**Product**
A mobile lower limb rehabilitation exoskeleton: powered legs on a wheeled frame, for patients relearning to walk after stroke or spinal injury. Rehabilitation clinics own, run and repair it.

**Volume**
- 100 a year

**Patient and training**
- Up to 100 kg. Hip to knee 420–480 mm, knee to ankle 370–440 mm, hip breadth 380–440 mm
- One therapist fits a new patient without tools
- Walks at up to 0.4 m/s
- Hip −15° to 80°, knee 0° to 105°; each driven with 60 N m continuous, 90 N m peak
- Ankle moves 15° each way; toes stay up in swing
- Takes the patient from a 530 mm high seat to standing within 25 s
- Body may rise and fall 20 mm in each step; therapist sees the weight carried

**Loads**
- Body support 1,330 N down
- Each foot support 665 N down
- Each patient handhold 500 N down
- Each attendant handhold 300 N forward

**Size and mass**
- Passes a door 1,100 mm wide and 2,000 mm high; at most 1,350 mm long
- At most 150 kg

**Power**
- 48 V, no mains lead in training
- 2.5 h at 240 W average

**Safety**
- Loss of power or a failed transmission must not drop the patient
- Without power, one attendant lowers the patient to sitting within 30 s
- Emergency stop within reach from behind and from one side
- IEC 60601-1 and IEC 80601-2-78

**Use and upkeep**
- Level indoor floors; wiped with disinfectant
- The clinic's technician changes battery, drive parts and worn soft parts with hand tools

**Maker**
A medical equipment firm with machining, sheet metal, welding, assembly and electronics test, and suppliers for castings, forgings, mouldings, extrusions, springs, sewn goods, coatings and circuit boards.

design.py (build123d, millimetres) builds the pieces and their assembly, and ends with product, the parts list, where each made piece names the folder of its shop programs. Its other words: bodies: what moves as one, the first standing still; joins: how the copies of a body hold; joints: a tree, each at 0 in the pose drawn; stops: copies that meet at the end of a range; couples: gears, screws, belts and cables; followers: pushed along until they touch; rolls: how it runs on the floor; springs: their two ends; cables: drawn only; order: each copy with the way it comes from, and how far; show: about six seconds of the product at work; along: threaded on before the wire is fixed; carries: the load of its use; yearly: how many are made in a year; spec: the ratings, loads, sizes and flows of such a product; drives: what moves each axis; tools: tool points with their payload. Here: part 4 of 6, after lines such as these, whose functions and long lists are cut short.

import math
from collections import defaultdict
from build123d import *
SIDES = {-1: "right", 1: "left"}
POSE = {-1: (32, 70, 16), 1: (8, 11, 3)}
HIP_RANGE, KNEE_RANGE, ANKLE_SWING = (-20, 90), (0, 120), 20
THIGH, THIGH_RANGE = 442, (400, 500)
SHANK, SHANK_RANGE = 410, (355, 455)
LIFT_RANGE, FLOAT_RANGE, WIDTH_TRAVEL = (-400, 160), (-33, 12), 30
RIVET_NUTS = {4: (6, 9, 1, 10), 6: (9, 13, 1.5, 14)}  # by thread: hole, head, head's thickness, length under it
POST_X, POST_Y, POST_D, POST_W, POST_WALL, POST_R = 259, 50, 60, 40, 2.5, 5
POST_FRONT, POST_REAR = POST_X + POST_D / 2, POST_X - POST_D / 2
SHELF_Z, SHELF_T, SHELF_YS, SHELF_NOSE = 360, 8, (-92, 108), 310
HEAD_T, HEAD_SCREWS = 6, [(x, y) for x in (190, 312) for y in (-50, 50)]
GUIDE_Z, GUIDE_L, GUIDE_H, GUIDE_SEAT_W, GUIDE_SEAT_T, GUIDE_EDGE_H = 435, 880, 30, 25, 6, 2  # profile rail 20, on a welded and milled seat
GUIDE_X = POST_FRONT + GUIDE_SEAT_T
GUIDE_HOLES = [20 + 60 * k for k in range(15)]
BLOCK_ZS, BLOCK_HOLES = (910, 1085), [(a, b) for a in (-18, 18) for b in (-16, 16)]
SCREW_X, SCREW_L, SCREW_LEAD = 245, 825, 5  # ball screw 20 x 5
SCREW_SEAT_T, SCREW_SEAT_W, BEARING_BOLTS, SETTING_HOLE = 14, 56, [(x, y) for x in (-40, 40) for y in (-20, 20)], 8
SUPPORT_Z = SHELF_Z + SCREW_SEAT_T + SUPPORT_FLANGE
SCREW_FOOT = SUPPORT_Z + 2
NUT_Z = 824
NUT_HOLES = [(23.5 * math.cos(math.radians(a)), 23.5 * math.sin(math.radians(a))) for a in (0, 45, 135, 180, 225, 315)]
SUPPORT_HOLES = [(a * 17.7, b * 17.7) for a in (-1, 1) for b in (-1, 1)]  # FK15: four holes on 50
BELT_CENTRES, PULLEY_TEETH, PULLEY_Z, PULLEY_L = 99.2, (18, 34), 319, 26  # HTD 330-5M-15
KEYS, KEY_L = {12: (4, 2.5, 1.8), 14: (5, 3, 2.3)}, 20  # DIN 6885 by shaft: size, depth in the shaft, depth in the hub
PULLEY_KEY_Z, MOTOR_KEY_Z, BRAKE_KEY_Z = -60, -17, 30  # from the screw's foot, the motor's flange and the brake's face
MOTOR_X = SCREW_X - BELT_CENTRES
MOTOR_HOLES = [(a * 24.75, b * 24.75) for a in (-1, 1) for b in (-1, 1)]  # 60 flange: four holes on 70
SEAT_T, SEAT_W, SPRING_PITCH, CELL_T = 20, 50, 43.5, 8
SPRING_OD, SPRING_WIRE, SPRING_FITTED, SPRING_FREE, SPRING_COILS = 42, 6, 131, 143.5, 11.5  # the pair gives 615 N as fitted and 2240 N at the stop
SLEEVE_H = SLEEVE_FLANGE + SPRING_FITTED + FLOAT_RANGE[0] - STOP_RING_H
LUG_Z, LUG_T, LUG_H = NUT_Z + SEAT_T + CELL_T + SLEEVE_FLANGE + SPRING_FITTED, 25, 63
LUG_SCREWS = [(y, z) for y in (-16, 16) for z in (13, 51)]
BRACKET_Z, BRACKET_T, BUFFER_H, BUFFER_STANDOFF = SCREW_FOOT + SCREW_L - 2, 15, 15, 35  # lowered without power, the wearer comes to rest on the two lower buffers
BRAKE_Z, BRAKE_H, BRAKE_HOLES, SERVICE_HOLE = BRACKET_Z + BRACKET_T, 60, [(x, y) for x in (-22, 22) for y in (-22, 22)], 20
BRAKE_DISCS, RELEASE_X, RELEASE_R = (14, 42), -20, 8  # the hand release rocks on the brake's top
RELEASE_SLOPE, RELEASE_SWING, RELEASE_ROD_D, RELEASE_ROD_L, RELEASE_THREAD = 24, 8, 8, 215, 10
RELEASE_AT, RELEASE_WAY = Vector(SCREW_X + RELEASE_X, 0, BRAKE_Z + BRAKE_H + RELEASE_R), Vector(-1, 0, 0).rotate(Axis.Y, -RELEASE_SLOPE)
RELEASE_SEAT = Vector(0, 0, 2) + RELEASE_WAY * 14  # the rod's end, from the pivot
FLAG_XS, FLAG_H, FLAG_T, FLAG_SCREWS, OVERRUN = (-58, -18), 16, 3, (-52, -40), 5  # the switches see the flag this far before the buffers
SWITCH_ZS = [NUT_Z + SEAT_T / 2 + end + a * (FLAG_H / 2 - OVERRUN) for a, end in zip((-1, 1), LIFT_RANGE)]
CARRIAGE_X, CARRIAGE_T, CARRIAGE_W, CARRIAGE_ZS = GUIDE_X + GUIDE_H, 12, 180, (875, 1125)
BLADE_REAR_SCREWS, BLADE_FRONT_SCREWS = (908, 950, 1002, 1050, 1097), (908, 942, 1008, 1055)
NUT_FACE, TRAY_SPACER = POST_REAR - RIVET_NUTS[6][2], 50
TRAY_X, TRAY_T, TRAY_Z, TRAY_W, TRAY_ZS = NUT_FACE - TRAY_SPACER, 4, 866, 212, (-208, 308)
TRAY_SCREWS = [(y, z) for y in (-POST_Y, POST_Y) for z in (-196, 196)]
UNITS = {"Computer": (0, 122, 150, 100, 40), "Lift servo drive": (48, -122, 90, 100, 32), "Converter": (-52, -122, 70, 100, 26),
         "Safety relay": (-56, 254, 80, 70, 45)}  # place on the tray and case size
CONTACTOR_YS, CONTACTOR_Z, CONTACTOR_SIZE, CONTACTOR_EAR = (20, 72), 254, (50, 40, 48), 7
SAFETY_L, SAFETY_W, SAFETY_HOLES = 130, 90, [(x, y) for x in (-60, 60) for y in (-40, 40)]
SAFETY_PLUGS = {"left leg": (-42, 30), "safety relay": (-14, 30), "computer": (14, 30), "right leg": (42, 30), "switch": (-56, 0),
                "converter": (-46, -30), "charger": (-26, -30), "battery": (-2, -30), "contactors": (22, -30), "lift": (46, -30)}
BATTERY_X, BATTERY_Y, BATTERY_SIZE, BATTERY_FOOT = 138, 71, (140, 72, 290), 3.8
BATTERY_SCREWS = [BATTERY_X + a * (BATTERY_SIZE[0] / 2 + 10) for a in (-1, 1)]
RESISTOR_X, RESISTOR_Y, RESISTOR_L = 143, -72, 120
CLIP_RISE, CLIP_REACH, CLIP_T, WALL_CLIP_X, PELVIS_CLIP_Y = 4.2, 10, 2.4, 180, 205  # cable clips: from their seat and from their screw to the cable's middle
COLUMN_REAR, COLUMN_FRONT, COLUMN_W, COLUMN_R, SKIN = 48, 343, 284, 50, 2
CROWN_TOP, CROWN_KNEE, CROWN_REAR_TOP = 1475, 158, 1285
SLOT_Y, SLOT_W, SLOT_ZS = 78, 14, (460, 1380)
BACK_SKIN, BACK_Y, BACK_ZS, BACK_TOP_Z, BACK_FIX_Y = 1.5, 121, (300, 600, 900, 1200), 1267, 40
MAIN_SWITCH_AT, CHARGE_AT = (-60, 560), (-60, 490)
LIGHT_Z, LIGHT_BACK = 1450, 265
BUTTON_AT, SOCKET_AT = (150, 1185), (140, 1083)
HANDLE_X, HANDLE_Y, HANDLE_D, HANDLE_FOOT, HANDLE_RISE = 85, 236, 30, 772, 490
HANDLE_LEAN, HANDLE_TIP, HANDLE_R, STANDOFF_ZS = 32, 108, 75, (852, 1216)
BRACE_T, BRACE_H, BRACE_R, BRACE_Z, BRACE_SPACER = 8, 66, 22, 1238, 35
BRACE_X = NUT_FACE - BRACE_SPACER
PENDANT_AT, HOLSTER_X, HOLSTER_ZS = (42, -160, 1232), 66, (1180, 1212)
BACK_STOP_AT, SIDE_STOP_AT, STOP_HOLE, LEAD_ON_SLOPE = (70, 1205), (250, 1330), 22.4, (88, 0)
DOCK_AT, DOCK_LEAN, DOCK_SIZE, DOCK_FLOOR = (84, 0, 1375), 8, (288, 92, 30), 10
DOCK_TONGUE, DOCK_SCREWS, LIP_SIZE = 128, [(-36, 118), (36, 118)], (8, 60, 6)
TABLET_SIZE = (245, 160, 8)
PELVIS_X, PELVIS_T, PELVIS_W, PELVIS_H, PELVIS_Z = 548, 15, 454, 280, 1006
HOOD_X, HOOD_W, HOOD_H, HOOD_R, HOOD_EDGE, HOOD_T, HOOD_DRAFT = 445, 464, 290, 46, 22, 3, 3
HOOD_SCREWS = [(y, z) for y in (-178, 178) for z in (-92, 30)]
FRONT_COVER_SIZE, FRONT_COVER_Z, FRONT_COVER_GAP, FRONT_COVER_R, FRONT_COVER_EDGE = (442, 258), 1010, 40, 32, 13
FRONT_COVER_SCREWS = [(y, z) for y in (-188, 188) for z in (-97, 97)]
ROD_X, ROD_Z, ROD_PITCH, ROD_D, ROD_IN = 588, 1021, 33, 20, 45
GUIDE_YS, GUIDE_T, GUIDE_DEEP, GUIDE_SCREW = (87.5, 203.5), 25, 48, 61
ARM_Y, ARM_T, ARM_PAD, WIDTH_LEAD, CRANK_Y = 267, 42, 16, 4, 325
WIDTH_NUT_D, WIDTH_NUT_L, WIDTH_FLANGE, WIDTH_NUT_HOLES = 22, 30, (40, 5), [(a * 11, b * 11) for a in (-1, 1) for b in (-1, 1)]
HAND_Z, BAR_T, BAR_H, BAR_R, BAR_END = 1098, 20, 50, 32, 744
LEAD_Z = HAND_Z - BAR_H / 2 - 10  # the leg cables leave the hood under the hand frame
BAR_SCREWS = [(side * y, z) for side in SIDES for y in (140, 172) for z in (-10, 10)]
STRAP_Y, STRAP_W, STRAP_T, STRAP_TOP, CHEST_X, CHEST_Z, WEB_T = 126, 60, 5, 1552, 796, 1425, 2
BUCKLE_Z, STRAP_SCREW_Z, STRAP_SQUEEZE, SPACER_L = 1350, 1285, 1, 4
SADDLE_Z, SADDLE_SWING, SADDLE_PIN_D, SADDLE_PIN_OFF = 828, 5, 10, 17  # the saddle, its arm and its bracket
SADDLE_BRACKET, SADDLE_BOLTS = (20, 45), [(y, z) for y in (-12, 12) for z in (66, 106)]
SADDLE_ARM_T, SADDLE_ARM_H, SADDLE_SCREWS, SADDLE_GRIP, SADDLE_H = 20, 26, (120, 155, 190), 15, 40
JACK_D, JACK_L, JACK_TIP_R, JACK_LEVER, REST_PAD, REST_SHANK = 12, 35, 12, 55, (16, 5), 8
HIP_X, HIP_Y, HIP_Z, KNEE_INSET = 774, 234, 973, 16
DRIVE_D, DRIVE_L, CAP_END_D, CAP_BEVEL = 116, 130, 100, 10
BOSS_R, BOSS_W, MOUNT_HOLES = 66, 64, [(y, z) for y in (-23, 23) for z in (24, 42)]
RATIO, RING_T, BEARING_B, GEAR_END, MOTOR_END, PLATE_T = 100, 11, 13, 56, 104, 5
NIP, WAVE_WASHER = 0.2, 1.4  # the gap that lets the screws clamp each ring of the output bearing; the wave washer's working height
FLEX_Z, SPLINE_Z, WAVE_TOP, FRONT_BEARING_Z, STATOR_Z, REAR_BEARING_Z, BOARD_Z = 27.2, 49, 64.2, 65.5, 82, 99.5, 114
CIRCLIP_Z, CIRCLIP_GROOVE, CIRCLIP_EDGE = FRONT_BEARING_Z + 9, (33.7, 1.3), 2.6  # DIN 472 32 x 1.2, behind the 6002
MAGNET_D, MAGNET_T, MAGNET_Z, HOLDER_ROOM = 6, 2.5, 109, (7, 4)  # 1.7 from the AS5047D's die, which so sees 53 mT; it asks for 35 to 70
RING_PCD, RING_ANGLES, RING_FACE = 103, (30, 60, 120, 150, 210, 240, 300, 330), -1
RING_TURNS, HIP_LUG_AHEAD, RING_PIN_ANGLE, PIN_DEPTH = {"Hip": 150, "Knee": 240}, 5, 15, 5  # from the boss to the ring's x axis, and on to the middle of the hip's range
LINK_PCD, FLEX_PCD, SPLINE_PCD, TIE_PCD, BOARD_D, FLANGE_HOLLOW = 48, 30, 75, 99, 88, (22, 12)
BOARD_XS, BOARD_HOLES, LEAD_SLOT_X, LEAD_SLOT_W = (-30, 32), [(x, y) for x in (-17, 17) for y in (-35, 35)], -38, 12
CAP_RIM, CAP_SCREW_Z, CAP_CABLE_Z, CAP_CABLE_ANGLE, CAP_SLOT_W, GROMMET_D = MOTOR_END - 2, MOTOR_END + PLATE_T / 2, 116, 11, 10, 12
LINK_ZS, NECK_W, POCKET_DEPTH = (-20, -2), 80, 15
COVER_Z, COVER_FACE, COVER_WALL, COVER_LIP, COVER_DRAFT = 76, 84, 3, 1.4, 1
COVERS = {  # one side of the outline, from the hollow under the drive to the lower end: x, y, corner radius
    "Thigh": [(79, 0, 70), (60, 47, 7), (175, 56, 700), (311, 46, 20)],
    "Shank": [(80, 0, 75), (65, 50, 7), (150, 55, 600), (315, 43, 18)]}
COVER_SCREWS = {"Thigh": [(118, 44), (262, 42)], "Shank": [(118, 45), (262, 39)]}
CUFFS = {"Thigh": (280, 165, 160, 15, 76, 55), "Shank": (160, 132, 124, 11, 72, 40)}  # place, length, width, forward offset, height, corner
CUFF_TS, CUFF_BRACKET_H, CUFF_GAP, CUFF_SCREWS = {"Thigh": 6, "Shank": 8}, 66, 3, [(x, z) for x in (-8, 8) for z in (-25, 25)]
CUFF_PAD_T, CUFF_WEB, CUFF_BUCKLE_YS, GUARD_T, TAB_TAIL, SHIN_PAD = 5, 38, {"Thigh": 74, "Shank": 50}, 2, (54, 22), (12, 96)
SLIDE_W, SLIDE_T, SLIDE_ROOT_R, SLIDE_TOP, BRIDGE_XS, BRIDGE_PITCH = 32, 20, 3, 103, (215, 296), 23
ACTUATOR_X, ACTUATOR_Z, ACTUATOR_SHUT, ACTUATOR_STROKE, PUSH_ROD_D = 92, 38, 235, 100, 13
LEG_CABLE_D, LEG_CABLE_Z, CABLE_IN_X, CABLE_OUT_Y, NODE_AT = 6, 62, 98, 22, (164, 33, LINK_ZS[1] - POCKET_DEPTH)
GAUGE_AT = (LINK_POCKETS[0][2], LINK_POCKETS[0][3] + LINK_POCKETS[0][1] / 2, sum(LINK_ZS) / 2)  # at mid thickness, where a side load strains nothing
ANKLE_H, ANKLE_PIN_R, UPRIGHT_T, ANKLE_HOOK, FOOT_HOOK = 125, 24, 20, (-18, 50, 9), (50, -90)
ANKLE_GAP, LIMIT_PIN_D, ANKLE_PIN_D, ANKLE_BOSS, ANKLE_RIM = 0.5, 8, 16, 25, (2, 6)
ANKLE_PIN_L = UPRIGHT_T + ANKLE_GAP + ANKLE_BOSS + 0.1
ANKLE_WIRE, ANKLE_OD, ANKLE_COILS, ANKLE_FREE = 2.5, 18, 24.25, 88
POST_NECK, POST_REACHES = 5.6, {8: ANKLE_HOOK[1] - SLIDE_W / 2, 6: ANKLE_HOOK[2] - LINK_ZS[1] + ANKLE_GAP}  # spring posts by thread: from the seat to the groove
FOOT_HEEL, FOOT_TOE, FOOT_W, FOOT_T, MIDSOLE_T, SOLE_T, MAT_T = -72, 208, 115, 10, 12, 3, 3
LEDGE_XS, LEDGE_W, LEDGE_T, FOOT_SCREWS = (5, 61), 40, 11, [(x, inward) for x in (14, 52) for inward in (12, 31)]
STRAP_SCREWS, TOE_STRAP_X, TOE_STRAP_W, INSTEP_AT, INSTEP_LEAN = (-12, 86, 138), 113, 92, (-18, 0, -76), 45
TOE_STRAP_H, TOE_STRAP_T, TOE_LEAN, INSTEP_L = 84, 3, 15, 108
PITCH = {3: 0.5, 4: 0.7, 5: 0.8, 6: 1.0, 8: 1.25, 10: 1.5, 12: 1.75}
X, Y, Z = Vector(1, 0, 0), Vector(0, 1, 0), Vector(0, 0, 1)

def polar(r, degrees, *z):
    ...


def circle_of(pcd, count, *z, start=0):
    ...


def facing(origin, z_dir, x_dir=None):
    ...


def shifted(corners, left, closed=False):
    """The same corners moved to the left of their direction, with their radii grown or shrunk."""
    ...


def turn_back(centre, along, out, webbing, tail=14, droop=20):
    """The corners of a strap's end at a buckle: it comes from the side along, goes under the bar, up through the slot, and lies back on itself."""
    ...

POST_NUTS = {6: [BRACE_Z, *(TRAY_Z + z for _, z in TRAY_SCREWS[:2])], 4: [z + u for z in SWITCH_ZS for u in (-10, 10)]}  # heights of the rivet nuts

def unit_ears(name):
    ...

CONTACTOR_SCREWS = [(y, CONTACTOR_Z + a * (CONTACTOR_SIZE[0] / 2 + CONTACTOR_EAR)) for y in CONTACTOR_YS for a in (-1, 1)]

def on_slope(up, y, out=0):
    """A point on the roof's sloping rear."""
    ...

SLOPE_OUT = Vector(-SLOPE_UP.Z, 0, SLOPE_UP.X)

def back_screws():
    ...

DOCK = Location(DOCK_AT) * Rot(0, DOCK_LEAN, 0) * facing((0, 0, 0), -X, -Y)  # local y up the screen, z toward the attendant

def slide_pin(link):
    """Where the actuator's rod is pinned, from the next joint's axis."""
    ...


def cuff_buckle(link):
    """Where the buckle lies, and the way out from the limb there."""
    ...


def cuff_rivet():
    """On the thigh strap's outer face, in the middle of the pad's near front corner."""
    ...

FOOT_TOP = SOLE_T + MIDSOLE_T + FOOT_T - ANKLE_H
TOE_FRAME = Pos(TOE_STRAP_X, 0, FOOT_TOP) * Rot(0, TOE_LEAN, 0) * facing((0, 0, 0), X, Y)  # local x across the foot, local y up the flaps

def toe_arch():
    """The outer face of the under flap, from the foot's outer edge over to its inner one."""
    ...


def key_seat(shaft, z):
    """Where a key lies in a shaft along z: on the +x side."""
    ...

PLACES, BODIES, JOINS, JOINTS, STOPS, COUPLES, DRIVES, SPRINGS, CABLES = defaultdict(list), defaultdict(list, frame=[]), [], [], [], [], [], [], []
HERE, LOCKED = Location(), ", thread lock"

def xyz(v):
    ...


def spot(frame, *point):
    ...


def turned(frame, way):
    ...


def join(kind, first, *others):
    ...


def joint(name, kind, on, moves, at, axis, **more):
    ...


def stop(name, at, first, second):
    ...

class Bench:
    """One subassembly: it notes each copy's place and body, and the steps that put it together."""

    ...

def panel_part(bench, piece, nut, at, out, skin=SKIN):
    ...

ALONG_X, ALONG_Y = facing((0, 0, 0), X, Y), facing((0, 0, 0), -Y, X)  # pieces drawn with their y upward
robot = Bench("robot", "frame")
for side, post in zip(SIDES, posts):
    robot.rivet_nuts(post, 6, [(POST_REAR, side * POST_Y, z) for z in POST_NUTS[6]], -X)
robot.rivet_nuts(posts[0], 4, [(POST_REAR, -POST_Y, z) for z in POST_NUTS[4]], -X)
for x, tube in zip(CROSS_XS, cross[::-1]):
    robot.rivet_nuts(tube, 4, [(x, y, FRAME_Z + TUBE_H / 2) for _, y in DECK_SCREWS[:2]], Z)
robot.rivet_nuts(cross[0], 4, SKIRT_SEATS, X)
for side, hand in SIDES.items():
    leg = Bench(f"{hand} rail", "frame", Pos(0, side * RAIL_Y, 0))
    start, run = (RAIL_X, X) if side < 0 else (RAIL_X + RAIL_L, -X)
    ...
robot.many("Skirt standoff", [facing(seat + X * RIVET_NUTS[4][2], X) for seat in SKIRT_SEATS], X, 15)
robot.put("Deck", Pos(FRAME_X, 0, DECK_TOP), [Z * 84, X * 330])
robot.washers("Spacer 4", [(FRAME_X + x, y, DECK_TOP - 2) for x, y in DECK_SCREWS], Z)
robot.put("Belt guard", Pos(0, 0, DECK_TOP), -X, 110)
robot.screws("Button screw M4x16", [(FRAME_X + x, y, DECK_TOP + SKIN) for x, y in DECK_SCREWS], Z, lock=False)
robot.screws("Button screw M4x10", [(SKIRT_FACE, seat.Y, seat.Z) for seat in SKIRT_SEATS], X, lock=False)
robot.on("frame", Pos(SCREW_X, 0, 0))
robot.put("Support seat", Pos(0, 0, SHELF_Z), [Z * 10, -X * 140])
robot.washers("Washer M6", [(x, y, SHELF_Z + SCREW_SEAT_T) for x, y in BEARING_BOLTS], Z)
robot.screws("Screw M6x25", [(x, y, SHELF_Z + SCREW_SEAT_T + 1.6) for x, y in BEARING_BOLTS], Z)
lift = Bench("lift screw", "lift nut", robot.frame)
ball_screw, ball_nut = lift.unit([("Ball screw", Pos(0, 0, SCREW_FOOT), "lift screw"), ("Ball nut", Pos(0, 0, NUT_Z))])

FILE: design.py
seat = lift.put("Spring seat", Pos(0, 0, NUT_Z), Z, 490)
lift.screws("Screw M6x20", [(x, y, NUT_Z - 10) for x, y in NUT_HOLES], -Z)
lift.put("Switch flag", Pos(0, -SEAT_W / 2, NUT_Z + SEAT_T / 2) * ALONG_Y, -Y, 10)
lift.screws("Button screw M4x10", [(x, -SEAT_W / 2 - FLAG_T, NUT_Z + SEAT_T / 2) for x in FLAG_SCREWS], -Y)
SPRING_XS, SEAT_TOP = (-SPRING_PITCH, SPRING_PITCH), NUT_Z + SEAT_T
lift.many("Float rod", [Pos(x, 0, SEAT_TOP) for x in SPRING_XS], Z, 25)
lift.many("Load washer", [Pos(x, 0, SEAT_TOP) for x in SPRING_XS], Z, 185)
lift.many("Stop sleeve", [Pos(x, 0, SEAT_TOP + CELL_T) for x in SPRING_XS], Z, 180)
stop_rings = lift.many("Stop ring", [Pos(x, 0, SEAT_TOP + CELL_T + SLEEVE_H) for x in SPRING_XS], Z, 85)
for x, spring in zip(SPRING_XS, lift.many("Float spring", [Pos(x, 0, LUG_Z - SPRING_FITTED) for x in SPRING_XS], Z, 175)):
    SPRINGS.append({"copy": spring, "from": ["lift nut", [SCREW_X + x, 0, LUG_Z - SPRING_FITTED]], "to": ["carriage", [SCREW_X + x, 0, LUG_Z]]})
bushed = Bench("carriage lug", "carriage", robot.frame)
lug = bushed.put("Carriage lug", Pos(0, 0, LUG_Z))
join("press", lug, *bushed.many("Float bush", [Pos(x, 0, LUG_Z) for x in SPRING_XS], -Z, 30))
lift.fit(bushed, Z, 360)
ROD_TOP = LUG_Z + LUG_T + FLOAT_RANGE[1]
float_washers = lift.many("Stop washer", [Pos(x, 0, ROD_TOP) for x in SPRING_XS], Z, 10)
float_screws = lift.screws("Screw M6x12", [(x, 0, ROD_TOP + 2) for x in SPRING_XS], Z)
journal, support = Pos(0, 0, SCREW_FOOT + SCREW_L), facing((0, 0, SUPPORT_Z), -Z, X)
join("press", ball_screw, lift.unit([("Bearing 6002 inner ring", journal, "lift screw"), ("Bearing 6002 outer ring", journal, "frame")], Z, 95)[0])
lift.unit([("Support unit housing", support, "frame"), ("Support unit races", support, "lift screw")], -Z, 80)
lift.on("lift screw").put("Lock nut", support * Pos(0, 0, 33), -Z, 45)
robot.fit(lift, [Z * 80, -X * 200])
robot.many("Screw M5x20" + LOCKED, [Pos(x, y, SUPPORT_Z - 5.5) for x, y in SUPPORT_HOLES], Z, 50)
for x in SPRING_XS:
    robot.put("Buffer standoff", Pos(x, 0, SHELF_Z + SCREW_SEAT_T), [Z * 12, X * math.copysign(170, x)])
low_buffers = robot.many("Buffer", [Pos(x, 0, SHELF_Z + SCREW_SEAT_T + BUFFER_STANDOFF) for x in SPRING_XS], Z, 12)
robot.put("Top bracket", Pos(0, 0, BRACKET_Z), Z, 95)
robot.washers("Washer M6", [(x, y, BRAKE_Z) for x, y in BEARING_BOLTS], Z)
robot.screws("Screw M6x25", [(x, y, BRAKE_Z + 1.6) for x, y in BEARING_BOLTS], Z)
robot.on("lift screw").put("Ball screw key", key_seat(12, BRAKE_Z + BRAKE_KEY_Z), X, 8)
brake, _, yoke = robot.on("frame").unit([("Screw brake body", Pos(0, 0, BRAKE_Z)), ("Screw brake rotor", Pos(0, 0, BRAKE_Z), "lift screw"),
                                         ("Screw brake yoke", Pos(RELEASE_X, 0, RELEASE_AT.Z), "brake release")], Z, 80)
robot.screws("Screw M4x65", [(x, y, BRAKE_Z + BRAKE_H - 4.5) for x, y in BRAKE_HOLES], Z)
high_buffer = robot.put("Buffer", facing((SPRING_PITCH, 0, BRACKET_Z - SHELF_T), -Z), -Z, 12)
MOTOR_SHAFT = Pos(MOTOR_X, 0, 0) * Rot(0, 0, 180)  # its key and set screw face the open rear
keyed = Bench("lift servo motor", "frame")
servo = keyed.unit([("Lift motor case", Pos(MOTOR_X, 0, SHELF_Z)), ("Lift motor rotor", MOTOR_SHAFT * Pos(0, 0, SHELF_Z), "lift motor")])
keyed.on("lift motor", MOTOR_SHAFT).put("Motor key", key_seat(14, SHELF_Z + MOTOR_KEY_Z), X, 8)
robot.on("frame", HERE).fit(keyed, Z, 50)
robot.screws("Screw M5x16", [(MOTOR_X + x, y, SHELF_Z - SHELF_T) for x, y in MOTOR_HOLES], -Z)
robot.on("lift screw", Pos(SCREW_X, 0, 0)).put("Ball screw key", key_seat(12, SCREW_FOOT + PULLEY_KEY_Z), X, 8)
pulleys = []
for piece, body, frame, shaft, hub in (("Motor pulley", "lift motor", MOTOR_SHAFT, 14, facing((0, 0, PULLEY_Z + PULLEY_L + 8), -Z, X)), ("Driven pulley", "lift screw", robot.frame, 12, Pos(0, 0, PULLEY_Z))):
    pulleys.append(robot.on(body, frame).put(piece, hub, -Z, 30))
    robot.screws("Set screw M4x6", [spot(hub, shaft / 2 - KEYS[shaft][1] + KEYS[shaft][0] + 6, 0, 4)], X)
belt = robot.on("frame", HERE).copy("Toothed belt", Pos(SCREW_X, 0, PULLEY_Z + 9.5))
robot.steps.append({"put": [belt], "in_place": "wound"})  # slipped over the pulleys, then tensioned with the motor
carriage = Bench("carriage", "carriage")
carriage.put("Carriage plate", Pos(CARRIAGE_X, 0, 0) * ALONG_X)
carriage.many("Slot blade", [Pos(0, side * SLOT_Y, 0) * ALONG_Y for side in SIDES], X)
carriage.screws("Screw M6x16", [(CARRIAGE_X + 6.5, side * SLOT_Y, z) for side in SIDES for z in BLADE_REAR_SCREWS], -X)
CLIP_SEATS = {side: Vector(CARRIAGE_X + CARRIAGE_T / 2, side * (SLOT_Y - CLIP_REACH), CARRIAGE_ZS[1]) for side in SIDES}
carriage.many("Cable clip", [facing(seat, Z, Y * side) for side, seat in CLIP_SEATS.items()], Z, 10)
carriage.screws("Button screw M4x10", [seat + Z * CLIP_T for seat in CLIP_SEATS.values()], Z, lock=False)
for side in SIDES:
    upright = lambda z: facing((GUIDE_X, side * POST_Y, z), X, Z)
    robot.put("Profile rail", upright(GUIDE_Z), X)
    robot.screws("Screw M5x16", [(GUIDE_X + 9, side * POST_Y, GUIDE_Z + u) for u in GUIDE_HOLES], X)
    for z in BLOCK_ZS:
        robot.on("carriage").put("Rail block", upright(z), Z, GUIDE_Z + GUIDE_L + 45 - z)
    robot.on("frame")
robot.fit(carriage, X)
robot.on("carriage").screws("Screw M5x12", [(CARRIAGE_X + 6.5, side * POST_Y + v, z + u) for side in SIDES for z in BLOCK_ZS for u, v in BLOCK_HOLES], X)
robot.screws("Screw M6x20", [(CARRIAGE_X + 5.5, y, LUG_Z + z) for y, z in LUG_SCREWS], X)
joint("lift", "slide", "frame", "lift nut", (SCREW_X, 0, NUT_Z), Z, range=LIFT_RANGE)
joint("float", "slide", "lift nut", "carriage", (SCREW_X, 0, LUG_Z), Z, range=FLOAT_RANGE, after={"lift": 60})  # free at any height that lets the feet clear the floor
joint("lift screw", "hinge", "frame", "lift screw", (SCREW_X, 0, SCREW_FOOT), Z)
joint("lift motor", "hinge", "frame", "lift motor", (MOTOR_X, 0, SHELF_Z), Z)
joint("brake release", "hinge", "frame", "brake release", RELEASE_AT, Y, range=[0, RELEASE_SWING], holds_by="hand")
for limit in (0, RELEASE_SWING):
    stop("brake release", limit, yoke, brake)
stop("lift", LIFT_RANGE[0], seat, low_buffers[1])
stop("lift", LIFT_RANGE[1], float_screws[1], high_buffer)
stop("float", FLOAT_RANGE[0], lug, stop_rings[0])
stop("float", FLOAT_RANGE[1], lug, float_washers[0])
COUPLES += [{"follows": "lift screw", "drive": "lift", "ratio": -360 / SCREW_LEAD, "between": [ball_screw, ball_nut], "unit": True},
            {"follows": "lift motor", "drive": "lift screw", "between": pulleys, "belt": belt}]
DRIVES.append({"joint": "lift", "by": servo, "rated": 2600, "peak": 3500, "speed": 30, "brake": True})  # the servo drive's 15 A set the peak; each of the screw's two brakes holds twice the load

# ---- Electrics
SWITCH_X = POST_REAR - RIVET_NUTS[4][2]
robot.on("frame").many("Limit switch", [facing((SWITCH_X, -POST_Y, z), -X, Z) for z in SWITCH_ZS], -X, 15)
robot.screws("Screw M4x25", [(SWITCH_X - 12, -POST_Y, z) for z in POST_NUTS[4]], -X, lock=False)
keeper = Vector(BATTERY_SCREWS[1], BATTERY_Y, SHELF_Z)
robot.washers("Spacer 6", [keeper], Z)
robot.washers("Large washer M6", [keeper + Z * SPACER_L], Z)
robot.screws("Screw M6x12", [keeper + Z * (SPACER_L + 1.6)], Z)
robot.put("Battery", Pos(BATTERY_X, BATTERY_Y, SHELF_Z), -X, 190)
robot.screws("Screw M6x10", [(BATTERY_SCREWS[0], BATTERY_Y, SHELF_Z + BATTERY_FOOT)], Z, lock=False)
robot.put("Braking resistor", Pos(RESISTOR_X, RESISTOR_Y, SHELF_Z), -Y, 90)
robot.screws("Screw M4x10", [(RESISTOR_X + a * (RESISTOR_L / 2 + 7), RESISTOR_Y, SHELF_Z + 3) for a in (-1, 1)], Z)
TRAY = facing((TRAY_X, 0, TRAY_Z), -X, -Y)
tray = Bench("tray", "frame", TRAY)
tray.put("Tray")
for name, (y, z, *_) in UNITS.items():
    tray.put(name, Pos(y, z, TRAY_T), Z)
    tray.screws("Screw M4x6", [(y, z, TRAY_T + 2) for y, z in unit_ears(name)], Z)
tray.many("Contactor", [Pos(y, CONTACTOR_Z, TRAY_T) * Rot(0, 0, 90) for y in CONTACTOR_YS], Z)
tray.screws("Screw M4x6", [(y, z, TRAY_T + 2) for y, z in CONTACTOR_SCREWS], Z)
tray.many("Board spacer", [Pos(y, z, TRAY_T) for y, z in SAFETY_HOLES], Z, 10)
tray.put("Safety board", Pos(0, 0, TRAY_T + 5), Z)
tray.screws("Screw M3x10", [(y, z, TRAY_T + 6.6) for y, z in SAFETY_HOLES], Z, lock=False)
robot.on("frame", TRAY).many("Tray spacer", [Pos(y, z, -TRAY_SPACER) for y, z in TRAY_SCREWS], Z, 20)
robot.fit(tray, Z)
robot.screws("Screw M6x70", [(y, z, TRAY_T) for y, z in TRAY_SCREWS], Z)
robot.on("frame", HERE)

# ---- Column
column = Bench("column", "frame")
shell = column.put("Column shell")
join("press", shell, *column.many("Clinch nut", [facing((COLUMN_REAR + SKIN, side * BACK_Y, z), X) for side in SIDES for z in BACK_ZS], X, 10))
join("glue", shell, *column.many("Slot trim", [facing((COLUMN_FRONT, side * SLOT_Y, sum(SLOT_ZS) / 2), X, Z) for side in SIDES], X, 10))  # pushed over the edge, on its own mastic
INNER_Y, WALL_CLIP_Z = COLUMN_W / 2 - SKIN, TRAY_Z + SAFETY_PLUGS["left leg"][1]
for side in SIDES:
    join("glue", shell, column.put("Cable saddle", facing((WALL_CLIP_X, side * INNER_Y, WALL_CLIP_Z), Y * -side, X), Y * -side, 10))
panel_part(column, "Start button", "Button nut", (BUTTON_AT[0], -COLUMN_W / 2, BUTTON_AT[1]), -Y)
panel_part(column, "Panel socket", "Socket nut", (SOCKET_AT[0], -COLUMN_W / 2, SOCKET_AT[1]), -Y)
panel_part(column, "Emergency stop button", "Stop button nut", (SIDE_STOP_AT[0], COLUMN_W / 2, SIDE_STOP_AT[1]), Y)
cradle = Bench("holster", "frame")
holster = cradle.put("Holster", Pos(PENDANT_AT))
join("press", holster, *cradle.many("Short insert M4", [facing((HOLSTER_X, -COLUMN_W / 2, z), Y) for z in HOLSTER_ZS], Y, 10))  # melted in
column.fit(cradle, -Y, 20)
column.screws("Screw M4x6", [(HOLSTER_X, -INNER_Y, z) for z in HOLSTER_ZS], Y, lock=False)
robot.fit(column, X, 520)
robot.put("Handle brace", Pos(0, 0, BRACE_Z), [Z * 60, -X * 260])
robot.many("Brace spacer", [facing((NUT_FACE, side * POST_Y, BRACE_Z), -X) for side in SIDES], Z, 45)
robot.washers("Washer M6", [(BRACE_X - BRACE_T, side * POST_Y, BRACE_Z) for side in SIDES], -X)
robot.screws("Screw M6x60", [(BRACE_X - BRACE_T - 1.6, side * POST_Y, BRACE_Z) for side in SIDES], -X)
RELEASE_ROD = facing(RELEASE_AT + RELEASE_SEAT, RELEASE_WAY)
robot.on("brake release").put("Release rod", RELEASE_ROD, RELEASE_WAY, 200)
robot.on("frame")
for side, hand in SIDES.items():
    grip = Bench(f"{hand} push handle", "frame", facing((HANDLE_X, side * HANDLE_Y, HANDLE_FOOT), Y, Z))
    tube = grip.put("Push handle")
    join("weld", tube, *grip.many("Handle standoff", [facing((z - HANDLE_FOOT, 0, side * (COLUMN_W / 2 - HANDLE_Y)), Z * side) for z in STANDOFF_ZS], Z * -side))
    lean = Vector(polar(1, HANDLE_LEAN))
    for at, out in ((Vector(), -X), (X * (HANDLE_RISE + 20) + lean * (HANDLE_TIP - 20), lean)):
        join("press", tube, grip.put("Handle plug", facing(at, out), out, 20))
    robot.fit(grip, Y * side)
    robot.screws("Button screw M8x20", [(HANDLE_X, side * (INNER_Y - BRACE_T), STANDOFF_ZS[1])], Y * -side)
    for piece, y in (("Large washer M8", INNER_Y), ("Button screw M8x16" + LOCKED, INNER_Y - 2)):
        robot.put(piece, facing((HANDLE_X, side * y, STANDOFF_ZS[0]), Y * -side), [Y * (-side * 50), -X * 80])
crown = Bench("crown", "frame")
roof, rim = crown.put("Roof"), crown.put("Crown", HERE, X, 60)
join("weld", roof, rim)  # TIG, ground flush
join("press", roof, *crown.many("Clinch nut", [facing((COLUMN_REAR + SKIN, side * BACK_FIX_Y, BACK_TOP_Z), X) for side in SIDES], X, 10))
join("glue", rim, crown.put("Light strip", Pos(0, 0, LIGHT_Z), X, 90))
join("press", roof, crown.put("Hole plug", Pos(SCREW_X, 0, CROWN_TOP), Z, 10))
join("press", roof, crown.put("Small grommet", facing(on_slope(*LEAD_ON_SLOPE), SLOPE_OUT), SLOPE_OUT, 10))
robot.fit(crown, Z, 230)
console = Bench("console", "frame")
bracket = console.put("Dock bracket")
join("press", bracket, *console.on("frame", DOCK).many("Clinch nut", [facing((y, v, -3), -Z) for y, v in DOCK_SCREWS], -Z, 10))
dock = console.put("Dock", HERE, Z)
console.screws("Screw M4x10", [(y, v, DOCK_FLOOR - 5) for y, v in DOCK_SCREWS], Z, lock=False)
join("glue", dock, *console.many("Dock lip", [Pos(a * (TABLET_SIZE[0] + 2 - LIP_SIZE[0]) / 2, DOCK_SIZE[1] - 7 - LIP_SIZE[1] / 2, DOCK_FLOOR + TABLET_SIZE[2] + 1) for a in (-1, 1)], Z, 15))
robot.fit(console, Z, 110)
robot.screws("Button screw M5x12", [(x, y, CROWN_TOP + 3) for x, y in HEAD_SCREWS[:2]], Z)
robot.screws("Button screw M5x8", [(x, y, CROWN_TOP) for x, y in HEAD_SCREWS[2:]], Z)
join("rests", dock, robot.put("Attendant tablet", DOCK * Pos(0, 10 + TABLET_SIZE[1] / 2, DOCK_FLOOR), turned(DOCK, Y), 125))
back = Bench("back panel", "frame")
BACK_FACE = COLUMN_REAR - BACK_SKIN
back.put("Back panel", Pos(COLUMN_REAR, 0, 0) * ALONG_X)
panel_part(back, "Main switch", "Button nut", (BACK_FACE, *MAIN_SWITCH_AT), -X, BACK_SKIN)
panel_part(back, "Charge socket", "Socket nut", (BACK_FACE, *CHARGE_AT), -X, BACK_SKIN)
panel_part(back, "Emergency stop button", "Stop button nut", (BACK_FACE, *BACK_STOP_AT), -X, BACK_SKIN)
back.put("Socket cap", facing((BACK_FACE - 8, *CHARGE_AT), -X), -X, 15)
robot.fit(back, RELEASE_WAY, 80)
robot.screws("Button screw M4x8", [(BACK_FACE, y, z) for y, z in back_screws()], -X, lock=False)
robot.on("brake release").put("Release knob", RELEASE_ROD * Pos(0, 0, RELEASE_ROD_L - RELEASE_THREAD), RELEASE_WAY, 15)
join("rests", robot.on("frame").put("Pendant", Pos(PENDANT_AT), Z, 170), holster)
robot.put("Pendant plug", facing((SOCKET_AT[0], -COLUMN_W / 2 - 8, SOCKET_AT[1]), -Y), -Y, 15)

# ---- Pelvis
robot.on("carriage").put("Pelvis hood", facing((HOOD_X, 0, PELVIS_Z), -X, -Y), X, 110)
pelvis, PELVIS_FACE = Bench("pelvis", "carriage"), PELVIS_X + PELVIS_T
pelvis.put("Pelvis plate", Pos(PELVIS_X, 0, PELVIS_Z) * ALONG_X)
pelvis.many("Hood standoff", [facing((PELVIS_X, y, PELVIS_Z + z), -X) for y, z in HOOD_SCREWS], -X, 12)
pelvis.put("Hand frame", Pos(0, 0, HAND_Z), -X, 240)
pelvis.screws("Screw M8x25", [(PELVIS_FACE - 8.5, y, HAND_Z + z) for y, z in BAR_SCREWS], X)
pelvis.many("Cable clip", [facing((PELVIS_X, side * PELVIS_CLIP_Y, LEAD_Z - CLIP_REACH), -X, Z) for side in SIDES], -X, 10)
pelvis.screws("Button screw M4x10", [(PELVIS_X - CLIP_T, side * PELVIS_CLIP_Y, LEAD_Z - CLIP_REACH) for side in SIDES], -X, lock=False)
robot.fit(pelvis, X, 120)
robot.screws("Screw M6x20", [(PELVIS_FACE - 6.5, side * SLOT_Y, z) for side in SIDES for z in BLADE_FRONT_SCREWS], X)
robot.screws("Button screw M5x12", [(HOOD_X, y, PELVIS_Z + z) for y, z in HOOD_SCREWS], -X, lock=False)
guides = {}
for side in SIDES:
    for y in GUIDE_YS:
        bushed = Bench(f"guide at {side * y}", "carriage", Pos(ROD_X, side * y, ROD_Z) * ALONG_Y)
        guides[side, y] = bushed.put("Rod guide")
        join("press", guides[side, y], *bushed.many("Rod bush", [Pos(0, b * ROD_PITCH, -GUIDE_T / 2) for b in (-1, 1)], Z, 30))
        if y == GUIDE_YS[0]:
            join("press", guides[side, y], bushed.put("Lead screw bush", Pos(0, 0, -GUIDE_T / 2), Z, 30))
        robot.fit(bushed, X)
        robot.screws("Screw M8x25", [(PELVIS_FACE + 14, side * y, ROD_Z + b * GUIDE_SCREW) for b in (-1, 1)], X)
robot.on("crank", Pos(ROD_X, 0, ROD_Z) * ALONG_Y)
COLLAR_Y = GUIDE_YS[0] - GUIDE_T / 2 - 6.1
robot.many("Shaft collar", [Pos(0, 0, side * COLLAR_Y - 6) for side in SIDES], X)
width_screw = robot.put("Width screw", HERE, Z, 560)
robot.screws("Set screw M6x6", [(14, 0, side * COLLAR_Y) for side in SIDES], X)
joint("hip width crank", "hinge", "carriage", "crank", (ROD_X, 0, ROD_Z), -Y, range=[-WIDTH_TRAVEL * 360 / WIDTH_LEAD, WIDTH_TRAVEL * 360 / WIDTH_LEAD])
for side, hand in SIDES.items():
    name = f"{hand} hip arm"
    arm = Bench(name, name)
    beam = arm.put("Hip arm", Pos(HIP_X, side * ARM_Y, HIP_Z) * ALONG_Y)
    join("press", beam, *arm.many("Guide rod", [facing((ROD_X, side * ROD_IN, ROD_Z + b * ROD_PITCH), Y * side) for b in (-1, 1)], Y * -side, 50))
    robot.on(name, HERE).fit(arm, Y * side, 290)
    washers = robot.many("Rod washer", [facing((ROD_X, side * ROD_IN, ROD_Z + b * ROD_PITCH), Y * -side) for b in (-1, 1)], X)
    robot.screws("Screw M6x12", [(ROD_X, side * (ROD_IN - 2), ROD_Z + b * ROD_PITCH) for b in (-1, 1)], Y * -side)
    joint(f"{hand} hip width", "slide", "carriage", name, (ROD_X, side * ARM_Y, ROD_Z), Y * side, range=[-WIDTH_TRAVEL, WIDTH_TRAVEL])
    stop(f"{hand} hip width", -WIDTH_TRAVEL, beam, guides[side, GUIDE_YS[1]])
    stop(f"{hand} hip width", WIDTH_TRAVEL, washers[0], guides[side, GUIDE_YS[0]])
for side, hand in SIDES.items():  # with both arms pushed in to their guides, each nut is spun on by itself, centres on the screw and is then tightened
    nut = robot.on(f"{hand} hip arm", facing((ROD_X, side * (ARM_Y + ARM_T / 2), ROD_Z), Y * side, X)).put("Width nut", HERE, Z, 75)
    robot.screws("Screw M4x16", [(u, v, WIDTH_FLANGE[1]) for u, v in WIDTH_NUT_HOLES], Z)
    COUPLES.append({"follows": f"{hand} hip width", "drive": "hip width crank", "ratio": WIDTH_LEAD / 360, "between": [nut, width_screw], "unit": True})
robot.on("crank", facing((ROD_X, -CRANK_Y, ROD_Z), -Y, X)).put("Width crank", HERE, Z, 20)
robot.screws("Set screw M4x6", [(10, 0, 4.5)], X)

# ---- Saddle: it lies under the hip axis and takes the wearer's weight when the legs give; belt and shoulder straps only keep the trunk upright.
# The knob sets it 75 to 105 under the axis
SADDLE_AT = Vector(PELVIS_FACE + SADDLE_BRACKET[0] + SADDLE_PIN_OFF, 0, SADDLE_Z)


def jack_tip(swing):
    """How far ahead of the pivot the knob's tip stands, with the arm so far above its lowest setting."""
    turn = math.radians(swing)
    return (JACK_LEVER * math.sin(turn) - SADDLE_PIN_OFF - JACK_TIP_R) / math.cos(turn) + JACK_TIP_R


perch = Bench("saddle", "saddle", Pos(SADDLE_AT) * ALONG_Y * Rot(0, 0, SADDLE_SWING))
saddle_arm = perch.put("Saddle arm")
rest_pad = perch.put("Rest pad", facing((REST_PAD[1] - SADDLE_PIN_OFF, -JACK_LEVER, 0), -X), -X, 15)
join("press", saddle_arm, rest_pad)
saddle = perch.put("Saddle", HERE, Y)
perch.screws("Screw M6x25", [(x, -SADDLE_GRIP, 0) for x in SADDLE_SCREWS], -Y)
clevis = Bench("saddle on its bracket", "carriage", Pos(SADDLE_AT) * ALONG_Y)
saddle_bracket = clevis.put("Saddle bracket")
clevis.fit(perch, X, 40)
join("press", saddle_bracket, clevis.put("Saddle pin", Pos(0, 0, -SADDLE_BRACKET[1] / 2), Z, 55))
saddle_knob = clevis.on("saddle knob").put("Saddle knob", facing((jack_tip(SADDLE_SWING), -JACK_LEVER, 0), -X), -X)
robot.on("carriage", Pos(SADDLE_AT)).fit(clevis, X)
robot.screws("Screw M8x35", [(-SADDLE_PIN_OFF, y, z) for y, z in SADDLE_BOLTS], X)
joint("saddle knob", "screw", "carriage", "saddle knob", SADDLE_AT - Z * JACK_LEVER - X * SADDLE_PIN_OFF, X, pitch=PITCH[JACK_D], comes_out=True,
      range=[round((tip - jack_tip(SADDLE_SWING)) / PITCH[JACK_D] * 360) for tip in (PELVIS_FACE - SADDLE_AT.X, jack_tip(2 * SADDLE_SWING))])
joint("saddle", "hinge", "carriage", "saddle", SADDLE_AT, -Y, range=[-SADDLE_SWING, SADDLE_SWING])
stop("saddle", -SADDLE_SWING, rest_pad, saddle_bracket)
stop("saddle", SADDLE_SWING, saddle_arm, saddle_bracket)

# ---- The pelvis's front cover
robot.on("carriage", Pos(PELVIS_FACE + FRONT_COVER_GAP + HOOD_T, 0, FRONT_COVER_Z) * ALONG_X)
robot.many("Cover standoff", [Pos(y, z, -FRONT_COVER_GAP - HOOD_T) for y, z in FRONT_COVER_SCREWS], Z, 12)
robot.put("Front cover", HERE, Z, 60)
robot.screws("Button screw M5x12", [(y, z, 0) for y, z in FRONT_COVER_SCREWS], Z, lock=False)


# ---- Legs
def link_frame(origin, angle, side):
    return facing(origin, Y * side, (math.sin(math.radians(angle)), 0, -math.cos(math.radians(angle))))

def joint_drive(kind, origin, side, fixed, moving, mount, angle):
    """One hip or knee drive. mount, angle: where its boss and its link point."""
    name = f"{SIDES[side]} {kind.lower()}"
    case, ring, output = (link_frame(origin, a, side) for a in (mount, mount - RING_TURNS[kind], angle))
    rotor_body = f"{name} rotor"
    drive = Bench(f"{name} drive", fixed, case)
    join("press", drive.put("Gear housing"), drive.put("Spring pin", facing(polar(RING_PCD / 2, RING_PIN_ANGLE, RING_T + NIP + PIN_DEPTH), -Z), -Z, 10))
    drive.unit([("Output bearing outer ring", Pos(0, 0, RING_T)), ("Output bearing inner ring", Pos(0, 0, RING_T), moving)], -Z, 20)
    flange = drive.on(moving, output).put("Output flange", HERE, -Z, 20)
    join("press", flange, drive.put("Spring pin", facing((LINK_PCD / 2, 0, LINK_ZS[1] + PIN_DEPTH), -Z), -Z, 10))
    sealed = Bench(f"{name} end ring", fixed, ring)
    join("press", sealed.put(f"{kind} ring {SIDES[side]}"), sealed.put("Shaft seal", Pos(0, 0, 0.5), -Z, 25))
    drive.on(fixed, ring).fit(sealed, -Z, 25)
    drive.screws("Screw M4x16", [polar(RING_PCD / 2, a, 4.5) for a in RING_ANGLES], -Z)
    hub = drive.on(moving, output).put("Output hub", HERE, Z, 60)
    flexspline = drive.put("Flexspline", Pos(0, 0, SPLINE_Z), Z)
    drive.put("Flexspline washer", Pos(0, 0, FLEX_Z + 5.3), Z)
    drive.screws("Screw M6x20", circle_of(FLEX_PCD, 8, FLEX_Z + 7.3), Z)  # they hold 160 N m
    rod = drive.put("Angle rod", HERE, Z, 60)
    join("glue", hub, rod)
    drive.on(fixed, case).put("Circular spline", Pos(0, 0, SPLINE_Z), Z, 70)
    drive.screws("Screw M4x20", circle_of(SPLINE_PCD, 12, SPLINE_Z + 10), Z)
    tail = case * Rot(0, 0, -90 * side)  # its x points to the rear, where the cables leave
    motor = Bench(f"{name} motor", fixed, tail)
    barrel = motor.put("Motor housing")
    front, _ = motor.unit([("Bearing 6002 inner ring", Pos(0, 0, FRONT_BEARING_Z), rotor_body), ("Bearing 6002 outer ring", Pos(0, 0, FRONT_BEARING_Z))], Z, 45)
    join("snap", barrel, motor.put("Bore circlip", Pos(0, 0, CIRCLIP_Z), Z, 35))
    stator, _ = motor.unit([("Motor stator", Pos(0, 0, STATOR_Z)), ("Motor windings", Pos(0, 0, STATOR_Z))], Z)
    join("glue", barrel, stator)
    shaft = motor.on(rotor_body).put("Rotor shaft", HERE, Z, 70)
    rotor = motor.put("Motor rotor", Pos(0, 0, STATOR_Z), Z)
    join("glue", shaft, rotor)
    motor.put("Bearing spacer", Pos(0, 0, WAVE_TOP), -Z, 25)  # shuts the 6002's inner ring in between the shaft's shoulder and the wave generator
    motor.put("Parallel key", facing((0, 3.1, SPLINE_Z + 7.5), Y, Z), Y, 8)
    wave = motor.put("Wave generator", Pos(0, 0, SPLINE_Z), -Z, 25)
    join("snap", shaft, motor.put("E-clip", Pos(0, 0, SPLINE_Z - 1.1), -X, 15))
    rear, _ = motor.unit([("Bearing 6001 inner ring", Pos(0, 0, REAR_BEARING_Z)), ("Bearing 6001 outer ring", Pos(0, 0, REAR_BEARING_Z), fixed)], Z, 15)
    join("press", shaft, front, rear, motor.put("Angle rod bush", Pos(0, 0, REAR_BEARING_Z + 5 - HOLDER_ROOM[1]), Z, 12))
    motor.on(fixed).put("Wave washer", Pos(0, 0, REAR_BEARING_Z + 8), Z, 10)
    plate = motor.put("Bearing plate", HERE, Z, 15)
    plate_top = MOTOR_END + PLATE_T
    drive.fit(motor, Z, 75)
    drive.screws("Screw M4x65", circle_of(TIE_PCD, 6, plate_top), Z)
    join("glue", drive.on(moving).put("Magnet holder", Pos(0, 0, MAGNET_Z), Z, 10), rod, drive.put("Encoder magnet", Pos(0, 0, MAGNET_Z), Z, 10))
    join("glue", plate, drive.on(fixed, tail).put("Thermal gap pad", Pos(0, 0, plate_top), Z, 10))
    drive.many("Board spacer", [Pos(x, y, plate_top) for x, y in BOARD_HOLES], Z, 10)
    drive.put("Driver board", Pos(0, 0, BOARD_Z), Z, 15)
    drive.screws("Screw M3x12", [(x, y, BOARD_Z + 1.6) for x, y in BOARD_HOLES], Z, lock=False)
    cap = Bench(f"{name} cap", fixed, tail)
    cap.put("Tail cap")
    cap.many("Cap grommet", [facing(polar(DRIVE_D / 2, a, CAP_CABLE_Z), polar(1, a), Z) for a in (-CAP_CABLE_ANGLE, CAP_CABLE_ANGLE)], -Z, 22)
    drive.fit(cap, Z, 30)
    for a in (45, 135, 225, 315):
        drive.screws("Button screw M3x8", [polar(DRIVE_D / 2, a, CAP_SCREW_Z)], Vector(polar(1, a)))
    joint(rotor_body, "hinge", fixed, rotor_body, origin, -Y if "hip" in name else Y)
    COUPLES.append({"follows": rotor_body, "drive": name, "ratio": -RATIO, "between": [wave, flexspline], "unit": True})
    DRIVES.append({"joint": name, "by": [stator, rotor], "rated": 67, "peak": 100, "speed": 140, "brake": False})  # the driver's 9 A set the peak
    return drive


def telescope(bench, link, side, frame, length, limits, upper, lower):
    """Link plate, guides, length actuator, cover and cuff round a slide that lies on the bench."""
    hand, floor, fore = SIDES[side], LINK_ZS[1], -side
    name = f"{hand} {link.lower()} length"
    plate = bench.on(upper, frame).put(f"{link} plate", HERE, -Z, 50)
    join("glue", plate, bench.put("Link node", Pos(NODE_AT[0], side * NODE_AT[1], NODE_AT[2]), Z))
    join("glue", plate, *(bench.put("Torque gauge", facing((GAUGE_AT[0], a * GAUGE_AT[1], GAUGE_AT[2]), Y * -a, X), [Y * (-4 * a), Z * 20]) for a in (-1, 1)))
    bench.many("Slide bridge", [Pos(x, 0, floor) for x in BRIDGE_XS], Z, 25)
    bench.screws("Screw M5x35", [(x, a * BRIDGE_PITCH, floor + SLIDE_T + 6) for x in BRIDGE_XS for a in (-1, 1)], Z)
    pin = length + slide_pin(link)
    actuator = bench.unit([("Length actuator case", Pos(ACTUATOR_X, 0, ACTUATOR_Z)), ("Length actuator rod", Pos(pin, 0, ACTUATOR_Z), lower)], [-X * 18, Z * 60])
    bench.put("Actuator post", Pos(ACTUATOR_X, 0, floor), Y * fore, 70)
    bench.screws("Screw M5x20", [(ACTUATOR_X, a * 13, LINK_ZS[0] + 7.5) for a in (-1, 1)], -Z)
    bench.screws("Screw M6x25", [(ACTUATOR_X, 0, ACTUATOR_Z + 6)], Z)
    bench.on(lower).screws("Screw M5x25", [(pin, 0, ACTUATOR_Z + 12)], Z)
    cover = Bench(f"{upper} cover", upper, frame)
    shell, seats = cover.put(f"{link} shell {hand}"), [(x, a * y) for x, y in COVER_SCREWS[link] for a in (-1, 1)]
    join("press", shell, *cover.many("Insert M4", [facing((x, y, floor), -Z) for x, y in seats], -Z, 10))  # melted in
    _, (x0, y0, _), (x1, y1, _), (end, _, _) = COVERS[link]
    narrower = (COVER_Z + 3 - LEG_CABLE_Z) * math.tan(math.radians(COVER_DRAFT))
    flank = y0 + (y1 - y0) * (CABLE_IN_X - x0) / (x1 - x0) - narrower
    cover.put("Grommet", facing((CABLE_IN_X, side * (flank + 0.5), LEG_CABLE_Z), Y * side), Y * side, 10)
    join("press", shell, cover.put("Grommet" if link == "Thigh" else "Small grommet", facing((end - narrower, side * CABLE_OUT_Y, LEG_CABLE_Z), X), X, 10))
    join("glue", shell, cover.put(f"{link} panel", HERE, Z, 10))
    bench.on(upper).fit(cover, Z, 100)
    bench.screws("Screw M4x20", [(x, y, LINK_ZS[0] + 4.5) for x, y in seats], -Z, lock=False)
    bench.on(upper, frame * facing((CUFFS[link][0], 0, LINK_ZS[0]), X * -fore, Y * fore))
    bench.many("Cuff spacer", [facing((0, 0, z), Y, X) for x, z in CUFF_SCREWS if x > 0], Y, 10)
    bench.put(f"{link} cuff bracket", HERE, Y, 20)
    bench.screws("Button screw M5x20", [(x, CUFF_GAP + CUFF_TS[link], z) for x, z in CUFF_SCREWS], Y)
    seat, out = cuff_buckle(link)
    cuff = Bench(f"{upper} cuff", upper, bench.frame)
    pad = cuff.put(f"{link} cuff pad")
    if link == "Thigh":
        join("sew", pad, cuff.put("Buckle guard", facing(seat - out * GUARD_T, out, Y), out))
    else:
        join("glue", pad, cuff.put("Shin pad", HERE, Z, 90))
    bench.fit(cuff, [Y * 4 + out * 4, Y * 30 + out * 30])
    bench.put("Buckle 38", facing(seat, out, Y), out)
    webbing = bench.thread(f"{link} cuff strap")
    join("sew", webbing, pad)
    if link == "Thigh":
        *_, bend, tip = (Vector(corner[:2]) for corner in turn_back(seat, Y, out, CUFF_WEB, *TAB_TAIL))
        along = (tip - bend).normalized()
        join("sew", webbing, bench.put("Strap tab", facing(tip - along * 22 + along.cross(Z) * WEB_T, along.cross(Z), along), along.cross(Z)))
        join("crimp", webbing, bench.put("Cap rivet", facing(*cuff_rivet()), cuff_rivet()[1], 12))
    joint(name, "slide", upper, lower, spot(frame, length, 0, 0), turned(frame, X), range=[limits[0] - length, limits[1] - length])
    for limit in limits:
        stop(name, limit - length, *actuator)
    DRIVES.append({"joint": name, "by": actuator, "rated": 1500, "peak": 1500, "speed": 6, "brake": True})  # its screw locks itself


def foot(side, frame):
    hand, outer = SIDES[side], Y * side
    shoe = Bench(f"{hand} foot", f"{hand} foot", frame)
    plate = shoe.put("Foot plate", Pos(0, 0, FOOT_TOP))
    midsole = shoe.put("Midsole", facing((0, 0, FOOT_TOP - FOOT_T - MIDSOLE_T / 2), Z * side, X), -Z)
    join("glue", plate, midsole, shoe.put("Sole sensor", Pos(0, 0, FOOT_TOP), Z))
    join("glue", midsole, shoe.put("Sole", facing((0, 0, SOLE_T / 2 - ANKLE_H), Z * side, X), -Z))
    pivot = Bench(f"{hand} ankle pivot", shoe.body, frame)
    upright = pivot.put(f"Ankle upright {hand}", Pos(outer * ((FOOT_W + UPRIGHT_T) / 2)) * ALONG_Y)
    join("press", upright, pivot.put("Ankle pin", facing(outer * (FOOT_W / 2), -outer), -outer, 50))
    pivot.put("Ankle shim", facing(outer * (FOOT_W / 2 + UPRIGHT_T), outer), outer, 30)
    shoe.fit(pivot, outer, 50)
    level = FOOT_TOP - FOOT_T / 2
    shoe.screws("Button screw M6x16", [Vector(x, 0, FOOT_TOP - FOOT_T - LEDGE_T + 4) + outer * (FOOT_W / 2 - inward) for x, inward in FOOT_SCREWS], -Z)
    heel = shoe.put("Heel cup", Pos(0, 0, FOOT_TOP - FOOT_T + 33), -X, 80)
    shoe.put(f"Under flap {hand}", TOE_FRAME, Z, 20)
    flap = shoe.put(f"Toe flap {hand}", TOE_FRAME, Z, 30)
    foot_end, top_end = (Vector(side * x, y) for x, y, _ in shifted(toe_arch(), -TOE_STRAP_T)[1:3])
    slope = (top_end - foot_end).normalized()
    tab = TOE_FRAME * facing(foot_end + slope * 20, slope.cross(Z) * side, Z * -side)
    join("sew", flap, shoe.put("Toe tab", tab, turned(tab, Z), 10))
    for a in (-1, 1):
        shoe.washers("Large washer M4", [(x, a * (FOOT_W / 2 + 3), level) for x in STRAP_SCREWS], Y * a)
        shoe.screws("Button screw M4x12", [(x, a * (FOOT_W / 2 + 4), level) for x in STRAP_SCREWS], Y * a)
    instep = Bench(f"{hand} instep strap", shoe.body, frame * Pos(INSTEP_AT) * Rot(0, -INSTEP_LEAN, 0))
    instep.put("Buckle 25", Pos(INSTEP_L - WEB_T, 0, 0) * ALONG_X)
    join("sew", heel, *(instep.thread("Instep strap", Rot(turn, 0, 0)) for turn in (0, 180)))
    shoe.fit(instep, Z, 60)
    return shoe


LEGS, ANKLE_SPRINGS = {}, {}
for side, hand in SIDES.items():
    hip, knee, ankle = POSE[side]
    arm, thigh, knee_body, shank, ankle_body, foot_body = (f"{hand} {part}" for part in ("hip arm", "thigh", "thigh slide", "shank", "shank slide", "foot"))
    hip_at = Vector(HIP_X, side * HIP_Y, HIP_Z)
    upper = link_frame(hip_at, hip, side)
    knee_at = spot(upper, THIGH, 0, -KNEE_INSET)
    lower = link_frame(knee_at, hip - knee, side)
    ankle_at = spot(lower, SHANK, 0, LINK_ZS[1] - ANKLE_GAP)
    sole = Pos(ankle_at - Y * (side * (UPRIGHT_T + FOOT_W / 2))) * Rot(0, knee - hip - ankle, 0)
    LEGS[side] = (link_frame(hip_at, 180, side), upper, link_frame(knee_at, hip + 180, side), lower, sole)
    robot.on(arm, HERE).fit(joint_drive("Hip", hip_at, side, arm, thigh, 180, hip), -Z)
    robot.on(arm, LEGS[side][0]).screws("Screw M6x20", [(BOSS_R + ARM_PAD - 6.5, y, z) for y, z in MOUNT_HOLES], X)

    bench = Bench(thigh, knee_body, upper * Pos(THIGH, 0, 0))
    bench.put("Thigh slide")
    bench.fit(joint_drive("Knee", knee_at, side, knee_body, shank, hip + 180, hip - knee), X)
    bench.screws("Screw M6x30", [(-BOSS_R - 18, y, z - KNEE_INSET) for y, z in MOUNT_HOLES], -X)
    telescope(bench, "Thigh", side, upper, THIGH, THIGH_RANGE, thigh, knee_body)
    robot.on(thigh, upper).fit(bench, [-Z * 16, X * 150])
    robot.screws("Screw M5x35", circle_of(LINK_PCD, 8, LINK_ZS[0] + 6.5, start=22.5), -Z)

    bench = Bench(shank, ankle_body, lower * Pos(SHANK, 0, 0))
    slide, face = bench.put("Shank slide"), LINK_ZS[1] - ANKLE_GAP
    limit_pin = bench.put("Limit pin", Pos(ANKLE_PIN_R, 0, LINK_ZS[1] - 8), -Z, 20)
    join("press", slide, limit_pin, bench.put("Ankle bush", Pos(0, 0, LINK_ZS[1]), Z, 30))
    bench.fit(foot(side, sole), [-Z * 38, X * 60])
    pin_end = Z * (face - UPRIGHT_T + ANKLE_PIN_L)
    bench.on(foot_body).washers("Rod washer", [pin_end], Z)
    bench.screws("Button screw M6x12", [pin_end + Z * 2], Z)
    fore = Y * -side
    top_seat, low_seat = Vector(ANKLE_HOOK[0], 0, ANKLE_HOOK[2]) + fore * (SLIDE_W / 2), spot(sole, FOOT_HOOK[0], side * (FOOT_W / 2 + UPRIGHT_T), FOOT_HOOK[1])
    round_post = (POST_NECK + ANKLE_WIRE) / 2 + 0.1  # each loop lies in its post's groove
    top_hook, low_hook = spot(bench.frame, top_seat + fore * POST_REACHES[8] - X * round_post), low_seat + Y * (side * POST_REACHES[6])
    bench.on(ankle_body).put("Spring post M8", facing(top_seat, fore, X), fore, 15)
    bench.on(foot_body, HERE).put("Spring post M6", facing(low_seat, Y * side), Y * side, 15)
    crown = (top_hook - low_hook).normalized() * round_post
    low_hook -= crown
    ANKLE_SPRINGS[side] = (top_hook - low_hook).length
    spring = bench.put(f"Ankle spring {hand}", facing(low_hook, crown, Y.cross(crown)), Y * side, 30)
    SPRINGS.append({"copy": spring, "from": [foot_body, xyz(low_hook)], "to": [ankle_body, xyz(top_hook)]})
    telescope(bench, "Shank", side, lower, SHANK, SHANK_RANGE, shank, ankle_body)
    robot.on(shank, lower).fit(bench, [-Z * 16, X * 70])
    robot.screws("Screw M5x35", circle_of(LINK_PCD, 8, LINK_ZS[0] + 6.5, start=22.5), -Z)

    joint(f"{hand} hip", "hinge", arm, thigh, hip_at, -Y, range=[limit - hip for limit in HIP_RANGE])
    joint(f"{hand} knee", "hinge", knee_body, shank, knee_at, Y, range=[limit - knee for limit in KNEE_RANGE])
    joint(f"{hand} ankle", "hinge", ankle_body, foot_body, ankle_at, -Y, range=[-ANKLE_SWING - ankle, ANKLE_SWING - ankle], after={"lift": 95}, holds_by="load")  # free wherever the foot is off the floor
    for limit in (-ANKLE_SWING, ANKLE_SWING):
        stop(f"{hand} ankle", limit - ankle, limit_pin, f"Ankle upright {hand}-1")
